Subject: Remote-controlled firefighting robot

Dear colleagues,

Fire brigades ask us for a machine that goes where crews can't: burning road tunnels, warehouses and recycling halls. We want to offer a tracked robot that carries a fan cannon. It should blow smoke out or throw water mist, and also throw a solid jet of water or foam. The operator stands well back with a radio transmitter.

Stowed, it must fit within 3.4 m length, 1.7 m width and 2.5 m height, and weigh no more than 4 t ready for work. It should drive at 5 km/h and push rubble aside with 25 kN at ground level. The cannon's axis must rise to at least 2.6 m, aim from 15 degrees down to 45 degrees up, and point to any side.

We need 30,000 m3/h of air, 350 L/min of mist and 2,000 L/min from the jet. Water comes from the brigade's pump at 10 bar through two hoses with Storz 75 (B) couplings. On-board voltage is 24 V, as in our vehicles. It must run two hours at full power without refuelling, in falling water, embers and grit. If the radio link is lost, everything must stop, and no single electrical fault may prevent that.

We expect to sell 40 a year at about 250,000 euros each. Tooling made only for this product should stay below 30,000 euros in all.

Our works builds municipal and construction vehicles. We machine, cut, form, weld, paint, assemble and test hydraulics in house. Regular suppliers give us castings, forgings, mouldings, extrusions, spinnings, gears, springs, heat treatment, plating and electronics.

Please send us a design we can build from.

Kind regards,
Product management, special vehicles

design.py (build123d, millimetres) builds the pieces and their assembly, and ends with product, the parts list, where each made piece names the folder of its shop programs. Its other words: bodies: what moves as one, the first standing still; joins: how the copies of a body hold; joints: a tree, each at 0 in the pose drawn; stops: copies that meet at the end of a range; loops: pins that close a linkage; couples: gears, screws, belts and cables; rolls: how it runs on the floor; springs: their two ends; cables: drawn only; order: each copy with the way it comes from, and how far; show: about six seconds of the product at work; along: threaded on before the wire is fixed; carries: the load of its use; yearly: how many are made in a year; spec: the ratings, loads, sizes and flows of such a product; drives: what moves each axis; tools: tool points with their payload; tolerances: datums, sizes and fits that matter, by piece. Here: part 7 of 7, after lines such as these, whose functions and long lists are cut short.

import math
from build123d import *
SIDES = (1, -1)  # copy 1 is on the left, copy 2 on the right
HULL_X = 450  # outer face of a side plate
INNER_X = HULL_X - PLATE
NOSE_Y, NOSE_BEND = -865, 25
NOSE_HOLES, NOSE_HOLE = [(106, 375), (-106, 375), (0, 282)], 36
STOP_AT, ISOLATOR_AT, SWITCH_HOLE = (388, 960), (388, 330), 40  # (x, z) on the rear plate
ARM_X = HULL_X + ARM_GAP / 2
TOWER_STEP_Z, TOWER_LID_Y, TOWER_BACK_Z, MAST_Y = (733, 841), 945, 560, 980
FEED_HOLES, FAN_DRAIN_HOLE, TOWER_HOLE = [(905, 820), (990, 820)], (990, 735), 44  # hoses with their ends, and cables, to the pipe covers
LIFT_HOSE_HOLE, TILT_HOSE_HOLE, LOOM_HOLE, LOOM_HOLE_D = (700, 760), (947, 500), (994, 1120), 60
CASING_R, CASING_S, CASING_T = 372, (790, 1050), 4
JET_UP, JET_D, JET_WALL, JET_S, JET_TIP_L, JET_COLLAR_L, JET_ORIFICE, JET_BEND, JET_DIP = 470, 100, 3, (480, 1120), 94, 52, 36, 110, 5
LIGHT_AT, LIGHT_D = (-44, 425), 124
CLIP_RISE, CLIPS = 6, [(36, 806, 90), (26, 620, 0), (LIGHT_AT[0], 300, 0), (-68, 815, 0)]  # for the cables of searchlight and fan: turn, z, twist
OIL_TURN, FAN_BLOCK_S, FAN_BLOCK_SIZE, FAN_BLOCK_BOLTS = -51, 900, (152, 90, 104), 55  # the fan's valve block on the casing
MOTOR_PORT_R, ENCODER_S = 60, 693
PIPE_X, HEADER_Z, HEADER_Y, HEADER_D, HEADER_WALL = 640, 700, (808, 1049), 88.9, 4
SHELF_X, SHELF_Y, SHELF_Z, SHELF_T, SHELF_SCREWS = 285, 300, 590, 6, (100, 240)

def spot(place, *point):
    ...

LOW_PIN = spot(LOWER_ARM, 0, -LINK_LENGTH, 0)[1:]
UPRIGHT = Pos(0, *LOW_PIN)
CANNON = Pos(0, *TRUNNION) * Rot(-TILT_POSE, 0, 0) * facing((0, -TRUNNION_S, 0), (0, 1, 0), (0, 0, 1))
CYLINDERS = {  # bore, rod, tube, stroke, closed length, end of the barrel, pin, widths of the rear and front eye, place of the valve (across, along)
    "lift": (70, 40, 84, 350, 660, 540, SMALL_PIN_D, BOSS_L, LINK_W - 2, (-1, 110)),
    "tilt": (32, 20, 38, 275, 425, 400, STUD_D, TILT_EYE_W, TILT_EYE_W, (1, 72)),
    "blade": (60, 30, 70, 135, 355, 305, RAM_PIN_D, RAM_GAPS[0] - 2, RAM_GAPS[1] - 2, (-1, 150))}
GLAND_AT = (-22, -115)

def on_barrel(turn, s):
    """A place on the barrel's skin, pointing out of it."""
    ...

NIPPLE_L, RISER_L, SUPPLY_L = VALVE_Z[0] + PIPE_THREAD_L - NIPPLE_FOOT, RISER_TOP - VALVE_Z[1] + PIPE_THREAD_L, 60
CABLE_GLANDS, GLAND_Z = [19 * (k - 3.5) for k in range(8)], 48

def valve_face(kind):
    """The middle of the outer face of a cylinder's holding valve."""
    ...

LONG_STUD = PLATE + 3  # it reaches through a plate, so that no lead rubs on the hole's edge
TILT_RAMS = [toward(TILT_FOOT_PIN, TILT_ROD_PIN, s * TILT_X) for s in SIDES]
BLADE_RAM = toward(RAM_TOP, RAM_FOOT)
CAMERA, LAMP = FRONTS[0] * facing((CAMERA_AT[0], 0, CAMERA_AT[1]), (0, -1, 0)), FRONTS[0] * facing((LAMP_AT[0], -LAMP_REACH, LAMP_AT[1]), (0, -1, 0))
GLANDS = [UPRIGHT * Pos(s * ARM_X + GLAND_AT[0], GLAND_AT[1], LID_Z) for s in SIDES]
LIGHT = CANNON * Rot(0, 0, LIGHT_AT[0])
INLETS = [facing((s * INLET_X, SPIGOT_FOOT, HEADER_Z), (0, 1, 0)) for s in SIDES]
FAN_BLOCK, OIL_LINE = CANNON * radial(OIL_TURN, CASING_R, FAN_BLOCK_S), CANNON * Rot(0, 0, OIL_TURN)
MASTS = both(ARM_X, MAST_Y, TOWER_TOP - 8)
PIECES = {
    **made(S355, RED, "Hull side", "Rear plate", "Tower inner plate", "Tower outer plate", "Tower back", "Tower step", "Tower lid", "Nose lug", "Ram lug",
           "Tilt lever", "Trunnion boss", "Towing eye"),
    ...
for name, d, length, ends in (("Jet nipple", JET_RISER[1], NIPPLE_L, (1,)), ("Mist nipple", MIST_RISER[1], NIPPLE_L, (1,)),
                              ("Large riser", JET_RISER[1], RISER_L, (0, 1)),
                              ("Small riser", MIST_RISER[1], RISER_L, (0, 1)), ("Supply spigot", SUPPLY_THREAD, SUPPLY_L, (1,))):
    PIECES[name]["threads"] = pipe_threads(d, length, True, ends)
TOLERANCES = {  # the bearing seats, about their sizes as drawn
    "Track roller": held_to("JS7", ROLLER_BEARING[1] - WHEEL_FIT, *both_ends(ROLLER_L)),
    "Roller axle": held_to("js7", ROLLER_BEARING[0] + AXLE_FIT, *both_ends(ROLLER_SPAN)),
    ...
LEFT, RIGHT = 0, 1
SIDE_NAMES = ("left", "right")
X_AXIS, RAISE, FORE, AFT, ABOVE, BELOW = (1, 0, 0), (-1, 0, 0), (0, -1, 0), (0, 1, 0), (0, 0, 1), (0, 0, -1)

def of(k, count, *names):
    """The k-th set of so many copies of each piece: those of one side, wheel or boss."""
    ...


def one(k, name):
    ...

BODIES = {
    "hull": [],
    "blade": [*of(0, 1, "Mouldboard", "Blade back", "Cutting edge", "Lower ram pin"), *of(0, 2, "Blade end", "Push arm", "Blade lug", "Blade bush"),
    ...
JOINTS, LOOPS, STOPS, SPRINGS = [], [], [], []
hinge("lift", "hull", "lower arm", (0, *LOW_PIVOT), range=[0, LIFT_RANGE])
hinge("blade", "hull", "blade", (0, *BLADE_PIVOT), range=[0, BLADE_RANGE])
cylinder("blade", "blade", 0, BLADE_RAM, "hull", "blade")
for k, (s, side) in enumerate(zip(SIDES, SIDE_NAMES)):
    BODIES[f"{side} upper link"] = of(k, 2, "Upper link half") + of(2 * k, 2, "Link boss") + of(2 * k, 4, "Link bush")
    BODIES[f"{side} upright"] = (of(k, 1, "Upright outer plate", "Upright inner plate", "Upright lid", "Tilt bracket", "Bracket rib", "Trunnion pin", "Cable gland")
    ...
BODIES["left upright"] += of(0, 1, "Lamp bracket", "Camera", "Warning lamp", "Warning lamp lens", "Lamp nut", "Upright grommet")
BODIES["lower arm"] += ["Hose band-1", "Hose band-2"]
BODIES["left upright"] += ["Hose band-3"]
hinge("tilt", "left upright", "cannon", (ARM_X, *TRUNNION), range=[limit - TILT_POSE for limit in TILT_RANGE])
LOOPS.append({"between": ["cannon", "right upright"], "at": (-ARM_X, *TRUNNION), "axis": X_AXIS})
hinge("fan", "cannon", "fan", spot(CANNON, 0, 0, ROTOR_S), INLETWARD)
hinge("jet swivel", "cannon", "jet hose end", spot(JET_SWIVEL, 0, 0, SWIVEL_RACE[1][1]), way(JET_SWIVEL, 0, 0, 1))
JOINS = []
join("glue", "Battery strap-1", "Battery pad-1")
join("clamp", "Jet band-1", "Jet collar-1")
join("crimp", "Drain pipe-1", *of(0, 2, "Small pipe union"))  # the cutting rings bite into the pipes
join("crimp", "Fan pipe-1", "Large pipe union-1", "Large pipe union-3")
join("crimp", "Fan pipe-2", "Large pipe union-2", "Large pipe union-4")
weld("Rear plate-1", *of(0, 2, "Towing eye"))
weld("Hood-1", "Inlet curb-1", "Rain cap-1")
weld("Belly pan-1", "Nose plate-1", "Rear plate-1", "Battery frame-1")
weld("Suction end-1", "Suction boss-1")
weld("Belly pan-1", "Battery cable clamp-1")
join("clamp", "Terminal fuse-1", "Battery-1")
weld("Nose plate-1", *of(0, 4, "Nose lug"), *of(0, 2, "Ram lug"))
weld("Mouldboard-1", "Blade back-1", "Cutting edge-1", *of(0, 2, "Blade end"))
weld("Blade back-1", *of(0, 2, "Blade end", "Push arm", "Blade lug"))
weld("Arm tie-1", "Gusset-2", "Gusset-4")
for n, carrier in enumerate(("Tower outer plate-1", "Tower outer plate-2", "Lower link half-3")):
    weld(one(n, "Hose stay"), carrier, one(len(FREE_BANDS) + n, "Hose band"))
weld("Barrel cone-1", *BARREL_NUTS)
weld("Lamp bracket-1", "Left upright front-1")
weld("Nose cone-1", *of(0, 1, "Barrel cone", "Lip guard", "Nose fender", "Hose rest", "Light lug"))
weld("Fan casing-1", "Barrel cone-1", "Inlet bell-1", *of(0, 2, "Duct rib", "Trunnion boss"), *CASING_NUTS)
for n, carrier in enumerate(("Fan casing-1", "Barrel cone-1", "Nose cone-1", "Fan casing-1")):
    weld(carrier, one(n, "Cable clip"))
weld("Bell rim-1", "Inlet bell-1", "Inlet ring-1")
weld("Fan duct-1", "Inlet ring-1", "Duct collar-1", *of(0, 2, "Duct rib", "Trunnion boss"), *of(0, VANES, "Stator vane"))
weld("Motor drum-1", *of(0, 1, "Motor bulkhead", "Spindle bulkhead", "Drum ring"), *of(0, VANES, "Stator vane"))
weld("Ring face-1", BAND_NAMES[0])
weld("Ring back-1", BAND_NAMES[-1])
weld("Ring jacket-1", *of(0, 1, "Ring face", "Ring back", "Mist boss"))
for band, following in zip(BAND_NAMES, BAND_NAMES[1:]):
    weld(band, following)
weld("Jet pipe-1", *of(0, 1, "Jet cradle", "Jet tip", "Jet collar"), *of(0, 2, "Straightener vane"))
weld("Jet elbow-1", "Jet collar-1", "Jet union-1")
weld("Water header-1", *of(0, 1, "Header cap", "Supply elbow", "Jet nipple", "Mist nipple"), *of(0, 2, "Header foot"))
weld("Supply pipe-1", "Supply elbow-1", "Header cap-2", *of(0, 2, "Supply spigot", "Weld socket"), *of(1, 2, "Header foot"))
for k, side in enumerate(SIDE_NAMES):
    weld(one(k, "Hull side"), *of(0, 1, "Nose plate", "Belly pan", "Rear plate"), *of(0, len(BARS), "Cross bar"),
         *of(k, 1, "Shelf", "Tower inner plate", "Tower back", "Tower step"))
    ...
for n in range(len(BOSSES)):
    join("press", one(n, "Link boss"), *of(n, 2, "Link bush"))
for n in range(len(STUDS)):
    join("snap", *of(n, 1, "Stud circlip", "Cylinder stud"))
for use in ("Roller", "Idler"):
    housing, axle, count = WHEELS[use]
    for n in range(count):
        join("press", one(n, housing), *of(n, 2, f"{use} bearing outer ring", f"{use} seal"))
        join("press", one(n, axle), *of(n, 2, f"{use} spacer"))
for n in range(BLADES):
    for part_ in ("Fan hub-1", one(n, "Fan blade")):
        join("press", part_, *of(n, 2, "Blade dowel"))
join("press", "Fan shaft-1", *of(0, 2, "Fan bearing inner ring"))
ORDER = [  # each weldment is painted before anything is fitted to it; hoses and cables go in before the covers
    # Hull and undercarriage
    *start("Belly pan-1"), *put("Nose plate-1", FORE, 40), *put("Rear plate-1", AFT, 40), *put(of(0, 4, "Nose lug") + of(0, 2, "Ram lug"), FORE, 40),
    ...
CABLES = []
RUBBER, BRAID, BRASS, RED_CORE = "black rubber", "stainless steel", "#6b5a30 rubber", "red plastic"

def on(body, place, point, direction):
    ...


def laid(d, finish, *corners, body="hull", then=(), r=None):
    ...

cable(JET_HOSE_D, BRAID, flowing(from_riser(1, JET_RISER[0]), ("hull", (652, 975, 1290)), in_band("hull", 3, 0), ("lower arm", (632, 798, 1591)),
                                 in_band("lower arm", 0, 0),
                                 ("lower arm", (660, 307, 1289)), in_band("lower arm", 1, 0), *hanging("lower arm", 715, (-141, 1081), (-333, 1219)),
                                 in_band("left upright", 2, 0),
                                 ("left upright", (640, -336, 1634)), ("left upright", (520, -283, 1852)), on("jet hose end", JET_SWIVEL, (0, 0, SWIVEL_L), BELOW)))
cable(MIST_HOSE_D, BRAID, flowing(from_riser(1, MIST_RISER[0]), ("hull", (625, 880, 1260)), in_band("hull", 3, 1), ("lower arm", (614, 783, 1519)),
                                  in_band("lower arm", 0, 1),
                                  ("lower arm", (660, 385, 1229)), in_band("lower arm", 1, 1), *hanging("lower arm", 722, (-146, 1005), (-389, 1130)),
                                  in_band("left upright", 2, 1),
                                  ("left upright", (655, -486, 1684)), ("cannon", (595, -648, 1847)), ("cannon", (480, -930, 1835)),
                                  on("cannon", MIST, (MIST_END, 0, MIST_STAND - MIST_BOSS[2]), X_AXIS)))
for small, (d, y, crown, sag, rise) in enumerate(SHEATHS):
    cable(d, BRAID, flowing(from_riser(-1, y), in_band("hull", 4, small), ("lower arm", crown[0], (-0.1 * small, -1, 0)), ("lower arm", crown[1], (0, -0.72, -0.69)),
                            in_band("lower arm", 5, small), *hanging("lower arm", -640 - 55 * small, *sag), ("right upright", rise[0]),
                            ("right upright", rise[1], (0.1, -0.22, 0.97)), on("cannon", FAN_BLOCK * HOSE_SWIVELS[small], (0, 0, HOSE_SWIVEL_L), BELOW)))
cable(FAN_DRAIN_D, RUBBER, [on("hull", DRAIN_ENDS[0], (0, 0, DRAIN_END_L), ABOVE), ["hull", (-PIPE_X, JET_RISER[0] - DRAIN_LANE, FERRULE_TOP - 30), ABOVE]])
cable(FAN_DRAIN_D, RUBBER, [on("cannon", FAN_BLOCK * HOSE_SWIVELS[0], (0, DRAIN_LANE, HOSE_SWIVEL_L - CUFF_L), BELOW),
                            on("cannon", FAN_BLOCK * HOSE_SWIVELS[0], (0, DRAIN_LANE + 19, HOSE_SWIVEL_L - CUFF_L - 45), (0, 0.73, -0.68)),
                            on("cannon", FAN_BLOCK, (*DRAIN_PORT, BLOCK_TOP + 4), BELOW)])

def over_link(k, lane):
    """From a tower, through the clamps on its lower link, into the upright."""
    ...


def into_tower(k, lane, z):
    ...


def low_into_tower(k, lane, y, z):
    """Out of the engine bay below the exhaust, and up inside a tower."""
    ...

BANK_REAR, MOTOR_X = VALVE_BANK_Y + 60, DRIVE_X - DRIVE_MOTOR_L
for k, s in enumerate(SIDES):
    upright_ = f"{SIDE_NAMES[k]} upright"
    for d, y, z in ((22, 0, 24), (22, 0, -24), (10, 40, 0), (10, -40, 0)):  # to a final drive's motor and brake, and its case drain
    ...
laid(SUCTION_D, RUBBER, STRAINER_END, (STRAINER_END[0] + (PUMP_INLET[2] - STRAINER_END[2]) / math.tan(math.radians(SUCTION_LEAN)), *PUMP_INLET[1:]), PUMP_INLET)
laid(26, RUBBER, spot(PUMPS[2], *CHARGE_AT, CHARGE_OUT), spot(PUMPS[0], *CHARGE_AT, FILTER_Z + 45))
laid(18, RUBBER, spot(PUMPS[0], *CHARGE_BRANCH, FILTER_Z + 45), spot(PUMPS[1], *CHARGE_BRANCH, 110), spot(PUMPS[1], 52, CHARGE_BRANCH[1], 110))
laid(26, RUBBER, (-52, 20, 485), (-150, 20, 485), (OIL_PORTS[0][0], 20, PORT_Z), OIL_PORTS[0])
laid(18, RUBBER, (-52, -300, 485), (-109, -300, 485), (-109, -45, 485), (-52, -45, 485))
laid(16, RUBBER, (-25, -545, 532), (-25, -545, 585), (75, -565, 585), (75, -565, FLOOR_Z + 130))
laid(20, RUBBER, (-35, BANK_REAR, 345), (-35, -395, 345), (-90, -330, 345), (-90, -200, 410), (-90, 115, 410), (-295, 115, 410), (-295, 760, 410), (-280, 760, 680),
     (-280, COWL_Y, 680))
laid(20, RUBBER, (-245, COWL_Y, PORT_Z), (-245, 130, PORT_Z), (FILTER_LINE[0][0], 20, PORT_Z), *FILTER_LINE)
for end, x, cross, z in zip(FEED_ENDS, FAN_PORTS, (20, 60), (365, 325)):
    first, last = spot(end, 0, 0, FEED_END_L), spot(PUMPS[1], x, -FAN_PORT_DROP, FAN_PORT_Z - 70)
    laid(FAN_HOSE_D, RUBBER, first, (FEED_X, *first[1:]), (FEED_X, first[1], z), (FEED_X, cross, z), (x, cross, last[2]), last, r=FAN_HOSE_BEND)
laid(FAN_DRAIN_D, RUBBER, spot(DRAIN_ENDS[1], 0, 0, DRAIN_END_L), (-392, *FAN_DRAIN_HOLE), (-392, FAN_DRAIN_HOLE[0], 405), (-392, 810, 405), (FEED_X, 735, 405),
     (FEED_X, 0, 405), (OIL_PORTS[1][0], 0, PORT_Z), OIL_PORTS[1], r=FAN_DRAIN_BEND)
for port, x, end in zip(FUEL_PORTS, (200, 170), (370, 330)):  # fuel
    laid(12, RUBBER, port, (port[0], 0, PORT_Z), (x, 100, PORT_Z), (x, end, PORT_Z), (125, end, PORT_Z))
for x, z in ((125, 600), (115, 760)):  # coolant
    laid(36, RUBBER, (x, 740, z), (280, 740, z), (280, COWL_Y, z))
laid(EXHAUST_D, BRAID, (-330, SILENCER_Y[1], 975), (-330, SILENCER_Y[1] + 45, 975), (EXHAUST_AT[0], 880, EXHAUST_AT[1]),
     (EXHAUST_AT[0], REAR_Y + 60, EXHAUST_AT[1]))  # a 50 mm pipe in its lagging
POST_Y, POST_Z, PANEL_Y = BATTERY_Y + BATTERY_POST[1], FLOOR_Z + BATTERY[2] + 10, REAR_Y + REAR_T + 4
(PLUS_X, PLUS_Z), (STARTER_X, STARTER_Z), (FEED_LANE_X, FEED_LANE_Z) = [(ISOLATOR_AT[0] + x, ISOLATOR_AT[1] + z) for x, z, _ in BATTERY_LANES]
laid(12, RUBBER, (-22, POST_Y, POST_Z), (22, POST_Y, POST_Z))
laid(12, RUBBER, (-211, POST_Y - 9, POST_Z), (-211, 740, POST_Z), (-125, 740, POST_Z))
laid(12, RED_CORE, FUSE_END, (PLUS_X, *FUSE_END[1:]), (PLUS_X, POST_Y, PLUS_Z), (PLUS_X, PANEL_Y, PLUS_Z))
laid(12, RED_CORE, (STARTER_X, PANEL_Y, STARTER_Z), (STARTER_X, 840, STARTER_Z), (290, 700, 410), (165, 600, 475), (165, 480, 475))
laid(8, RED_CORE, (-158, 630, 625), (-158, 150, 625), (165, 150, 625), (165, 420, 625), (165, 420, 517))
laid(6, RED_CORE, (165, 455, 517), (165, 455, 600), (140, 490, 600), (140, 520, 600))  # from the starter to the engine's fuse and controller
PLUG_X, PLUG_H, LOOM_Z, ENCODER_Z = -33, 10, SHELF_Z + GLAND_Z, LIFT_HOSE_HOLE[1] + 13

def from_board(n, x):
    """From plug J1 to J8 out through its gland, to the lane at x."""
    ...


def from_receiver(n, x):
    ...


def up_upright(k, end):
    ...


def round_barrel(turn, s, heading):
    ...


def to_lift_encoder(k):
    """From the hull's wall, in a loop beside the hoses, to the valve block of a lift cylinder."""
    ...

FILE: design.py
laid(7, RUBBER, *from_board(1, 248), (248, 110, LOOM_Z), (248, 110, 300), (50, 85, 300), (50, -340, 300), (0, -385, 305), (0, BANK_REAR, 305))
laid(7, RUBBER, *from_board(2, 238), (238, 120, LOOM_Z), (0, 90, 585), (0, -60, 585), (0, -60, 552))
laid(7, RUBBER, (0, -164, 540), (0, -265, 540))
laid(5, RUBBER, (150, 109, 616), (150, 150, 695), (150, 520, 695))  # the pump cable's branch to the engine: run line and starter relay
laid(7, RUBBER, *from_board(5, 251), (251, SHELF_Y + CABLE_GLANDS[4], 580), (251, 170, 580), (140, 170, 580), (60, 170, LOOM_Z + 12), (-250, 170, LOOM_Z + 12),
     *from_receiver(1, 250)[::-1])
laid(6, RUBBER, *from_board(6, 225), (225, 505, LOOM_Z), (416, 660, 732), (416, 770, 732), (405, 835, 745), (405, 835, 1165), (-395, 835, 1165),
     *into_tower(RIGHT, -35, 1138)[:2], (35 - ARM_X, 1015, 1300), (35 - ARM_X, 1015, 1560), (-ARM_X, MAST_Y, 1660), spot(MASTS[1], 0, 0, -LONG_STUD))
laid(7, RED_CORE, *from_board(4, 215), (215, 520, LOOM_Z), (416, 660, 660), (412, 820, 660), (412, 820, FEED_LANE_Z),
     (FEED_LANE_X, 895, FEED_LANE_Z), (FEED_LANE_X, PANEL_Y, FEED_LANE_Z))
laid(5, RUBBER, (232, SHELF_Y + CABLE_GLANDS[3], LOOM_Z), (175, SHELF_Y + CABLE_GLANDS[3], LOOM_Z), (175, 360, LOOM_Z + 50),
     (125, 360, LOOM_Z + 50))  # its minus core, to the engine's earth stud
laid(6, RUBBER, *from_board(3, 205), (205, 535, LOOM_Z), (366, 680, 680), (366, 840, 680), (388, 990, 680), (388, 990, STOP_AT[1]), (388, PANEL_Y, STOP_AT[1]))
laid(6, RUBBER, *from_board(7, 235), (235, 490, LOOM_Z), (416, 640, 700), (416, FEED_HOLES[1][0], 700), (410, *FEED_HOLES[1]), (PIPE_X - 26, *FEED_HOLES[1]))
laid(6, RUBBER, (PIPE_X - 26, 1040, 830), (582, 1040, 830), (582, 785, 830), (PIPE_X - 26, 785, 830))
laid(7, RUBBER, *from_board(8, 245), (245, 470, LOOM_Z), (415, 620, 720), (415, 860, 720), (415, 860, 1135), *into_tower(LEFT, -20, 1135),
     then=over_link(LEFT, -20) + up_upright(LEFT, 20) + [["left upright", (462, -880, 1770), (-0.3, -0.7, 0.65)],
                                                         ["cannon", (385, -905, 1875), (-0.85, 0.35, 0.4)],
                                                           round_barrel(*CLIPS[0][:2], (0, -1, 0)), round_barrel(28, 750, (1, -0.3, 0)),
                                                           round_barrel(*CLIPS[1][:2], X_AXIS), round_barrel(0, 530, (0.2, -1, 0)),
                                                           round_barrel(-28, 460, (0.7, -1, 0)), round_barrel(*CLIPS[2][:2], X_AXIS),
                                                           on("cannon", LIGHT, (LIGHT_AT[1] - 15, 0, 160), BELOW)])
for place, depth in ((CAMERA, LONG_STUD), (LAMP, 12)):
    x, y, z = spot(place, 0, 0, -depth)
    laid(5, RUBBER, (x, y, z), (x, LOW_PIN[0] + GLAND_AT[1], z), (ARM_X + GLAND_AT[0], LOW_PIN[0] + GLAND_AT[1], z + 110), body="left upright")

laid(6, RUBBER, *from_receiver(2, 225), (-225, 150, LOOM_Z), (-225, 150, 302), (-110, 60, 302), (-110, -150, 302), (-110, -250, 340), (-110, -700, 340),
     (0, -800, NOSE_HOLES[2][1]),
     (0, NOSE_Y, NOSE_HOLES[2][1]),
     then=[["blade barrel", (0, -925, 280), (0, -0.8, 0.6)], on("blade barrel", BLADE_RAM, (0, -52, valve_face("blade")[2] + 28), BELOW)])
laid(6, RUBBER, *from_receiver(3, 215), (-215, 160, 660), (190, 160, 660), (190, 560, 660), (160, 560, 660))  # engine controller
laid(6, RUBBER, *from_receiver(4, 205), (-205, 135, 610), (265, 135, 560), (375, 300, 550), (375, 497, 515), (MOTOR_X, 497, 515))
laid(6, RUBBER, (375, 400, 532), (390, 440, 580), (426, 540, 690), (405, 630, ENCODER_Z), (405, LIFT_HOSE_HOLE[0], ENCODER_Z),
     (HULL_X, LIFT_HOSE_HOLE[0], ENCODER_Z), then=to_lift_encoder(LEFT))
laid(6, RUBBER, *from_receiver(5, 225), (-225, SHELF_Y + CABLE_GLANDS[4], 550), (-375, 380, 550), (-375, 497, 515), (-MOTOR_X, 497, 515))
laid(6, RUBBER, *from_receiver(6, 230), (-230, 520, LOOM_Z), (-400, 630, ENCODER_Z), (-400, LIFT_HOSE_HOLE[0], ENCODER_Z), (-HULL_X, LIFT_HOSE_HOLE[0], ENCODER_Z),
     then=to_lift_encoder(RIGHT))
laid(6, RUBBER, *from_receiver(7, 240), (-240, 185, 700), (-240, 185, 750), (428, 185, 750), (428, 185, 870), (428, 880, 870), (428, 880, 1102), (395, 940, 1102),
     *into_tower(LEFT, -35, 1102)[:2], (ARM_X - 35, 1015, 1150), (ARM_X - 35, 1015, 1560),
     (ARM_X, MAST_Y, 1660), spot(MASTS[0], 0, 0, -LONG_STUD))  # aerial
laid(7, RUBBER, *from_receiver(8, 250), (-250, 470, LOOM_Z), (-415, 620, 660), (-415, 850, 660), (-385, TILT_HOSE_HOLE[0] - 13, TILT_HOSE_HOLE[1]),
     *low_into_tower(RIGHT, -20, TILT_HOSE_HOLE[0] - 13, TILT_HOSE_HOLE[1]),
     then=over_link(RIGHT, -20) + up_upright(RIGHT, 20)
     + [["right upright", (-490, -725, 1805), (0.55, 0.8, 0.2)], ["cannon", (-395, -690, 1780), (0.85, -0.5, -0.1)], round_barrel(*CLIPS[3][:2], X_AXIS),
        on("cannon", CANNON * on_barrel(OIL_TURN - 11, 735), (0, 0, 14), (0.8, 0.6, 0.15)), on("cannon", CANNON * on_barrel(OIL_TURN - 4, 695), (0, 0, 27), (0.2, 1, 0)),
        *[on("cannon", OIL_LINE, (r, 0, ENCODER_S), RAISE) for r in (CASING_R - 3, MOTOR_PORT_R + 20)]])  # on to the fan motor's encoder
for k, (s, side) in enumerate(zip(SIDES, SIDE_NAMES)):  # tilt encoders
    round_plate = [spot(UPRIGHT, s * x, y, z) for x, y, z in ((HULL_X + 7, GLAND_AT[1], 470), (HULL_X + 7, GLAND_AT[1], 400), (HULL_X + 7, 155, 400),
                                                              (INNER_X - 12, 155, 400), (INNER_X - 12, 0, 365), (INNER_X - 12, -100, 365))]
    laid(5, RUBBER, spot(GLANDS[k], 0, 0, -LONG_STUD), spot(GLANDS[k], 0, 0, -60), *round_plate, body=f"{side} upright",
         then=[on(f"{side} tilt barrel", TILT_RAMS[k], (0, 37, CYLINDERS["tilt"][5] - 24), FORE)])

product = {
    "name": "Tracked firefighting robot with fan cannon",
    "yearly": 40,
    "pieces": PIECES,
    "bodies": BODIES,
    "joins": JOINS,
    "joints": JOINTS,
    "stops": STOPS,
    "loops": LOOPS,
    "springs": SPRINGS,
    "couples": [{"follows": body, "drive": f"{side} sprocket", "between": [BODIES[body][0], one(k, "Sprocket")], "belt": one(k, "Rubber track")}
                for k, side in enumerate(SIDE_NAMES) for body in BODIES if body.startswith(side) and ("idler" in body or "roller" in body)],
    "rolls": {"along": FORE, "wheels": [[f"{side} sprocket", one(k, "Sprocket")] for k, side in enumerate(SIDE_NAMES)]},
    # Lift and tilt have a cylinder on each side: the left one is named, and the ratings are the pair's, at its shortest lever.
    # A cylinder's "brake" is its holding valves
    "drives": [
        *[{"joint": f"{side} sprocket", "by": of(k, 1, "Final drive case", "Final drive hub"), "rated": 2100, "peak": 2500, "speed": 700, "brake": True}
          for k, side in enumerate(SIDE_NAMES)],
        {"joint": "lift", "by": of(LEFT, 1, "Lift cylinder barrel", "Lift cylinder rod"), "rated": 35000, "peak": 40000, "speed": 5, "brake": True},
        {"joint": "tilt", "by": of(LEFT, 1, "Tilt cylinder barrel", "Tilt cylinder rod"), "rated": 3000, "peak": 3400, "speed": 8, "brake": True},
        {"joint": "fan", "by": ["Fan motor-1", "Fan motor shaft-1"], "rated": 90, "peak": 105, "speed": 15600},
        {"joint": "blade", "by": ["Blade cylinder barrel-1", "Blade cylinder rod-1"], "rated": 5400, "peak": 6200, "speed": 15, "brake": True}],
    "tools": [{"on": "Nose cone-1", "at": spot(CANNON, 0, 0, 0),
               "payload_kg": 150}],
    "carries": [{"on": ["Mouldboard-1"], "newtons": 25000, "way": AFT}],
    "tolerances": TOLERANCES,
    "cables": CABLES,
    "order": ORDER,
    "show": [{"move": {"blade": 30}, "seconds": 0.8},
             {"move": {"roll": 700}, "seconds": 1.2},
             {"move": {"blade": 0, "lift": 50}, "seconds": 1.6},
             {"move": {"tilt": 30, "jet swivel": 30, "fan": 720}, "seconds": 1.2},
             {"move": {"tilt": -25, "jet swivel": -25, "fan": 2160}, "seconds": 1.4, "light": True}],
    "spec": {"grams": 3500000,
             "size": [None, None, 2200],
             "volts": 24,
             "loads": [{"on": "Cutting edge-1", "newtons": 25000, "way": AFT}],
             "flows": [{"of": "water", "bar": 10, "in": spot(INLETS[0], 0, 0, SUPPLY_L + 10),
                        "out": spot(CANNON, JET_UP, 0, JET_S[0] - JET_TIP_L + 5), "bore": JET_ORIFICE - 1}]},
}
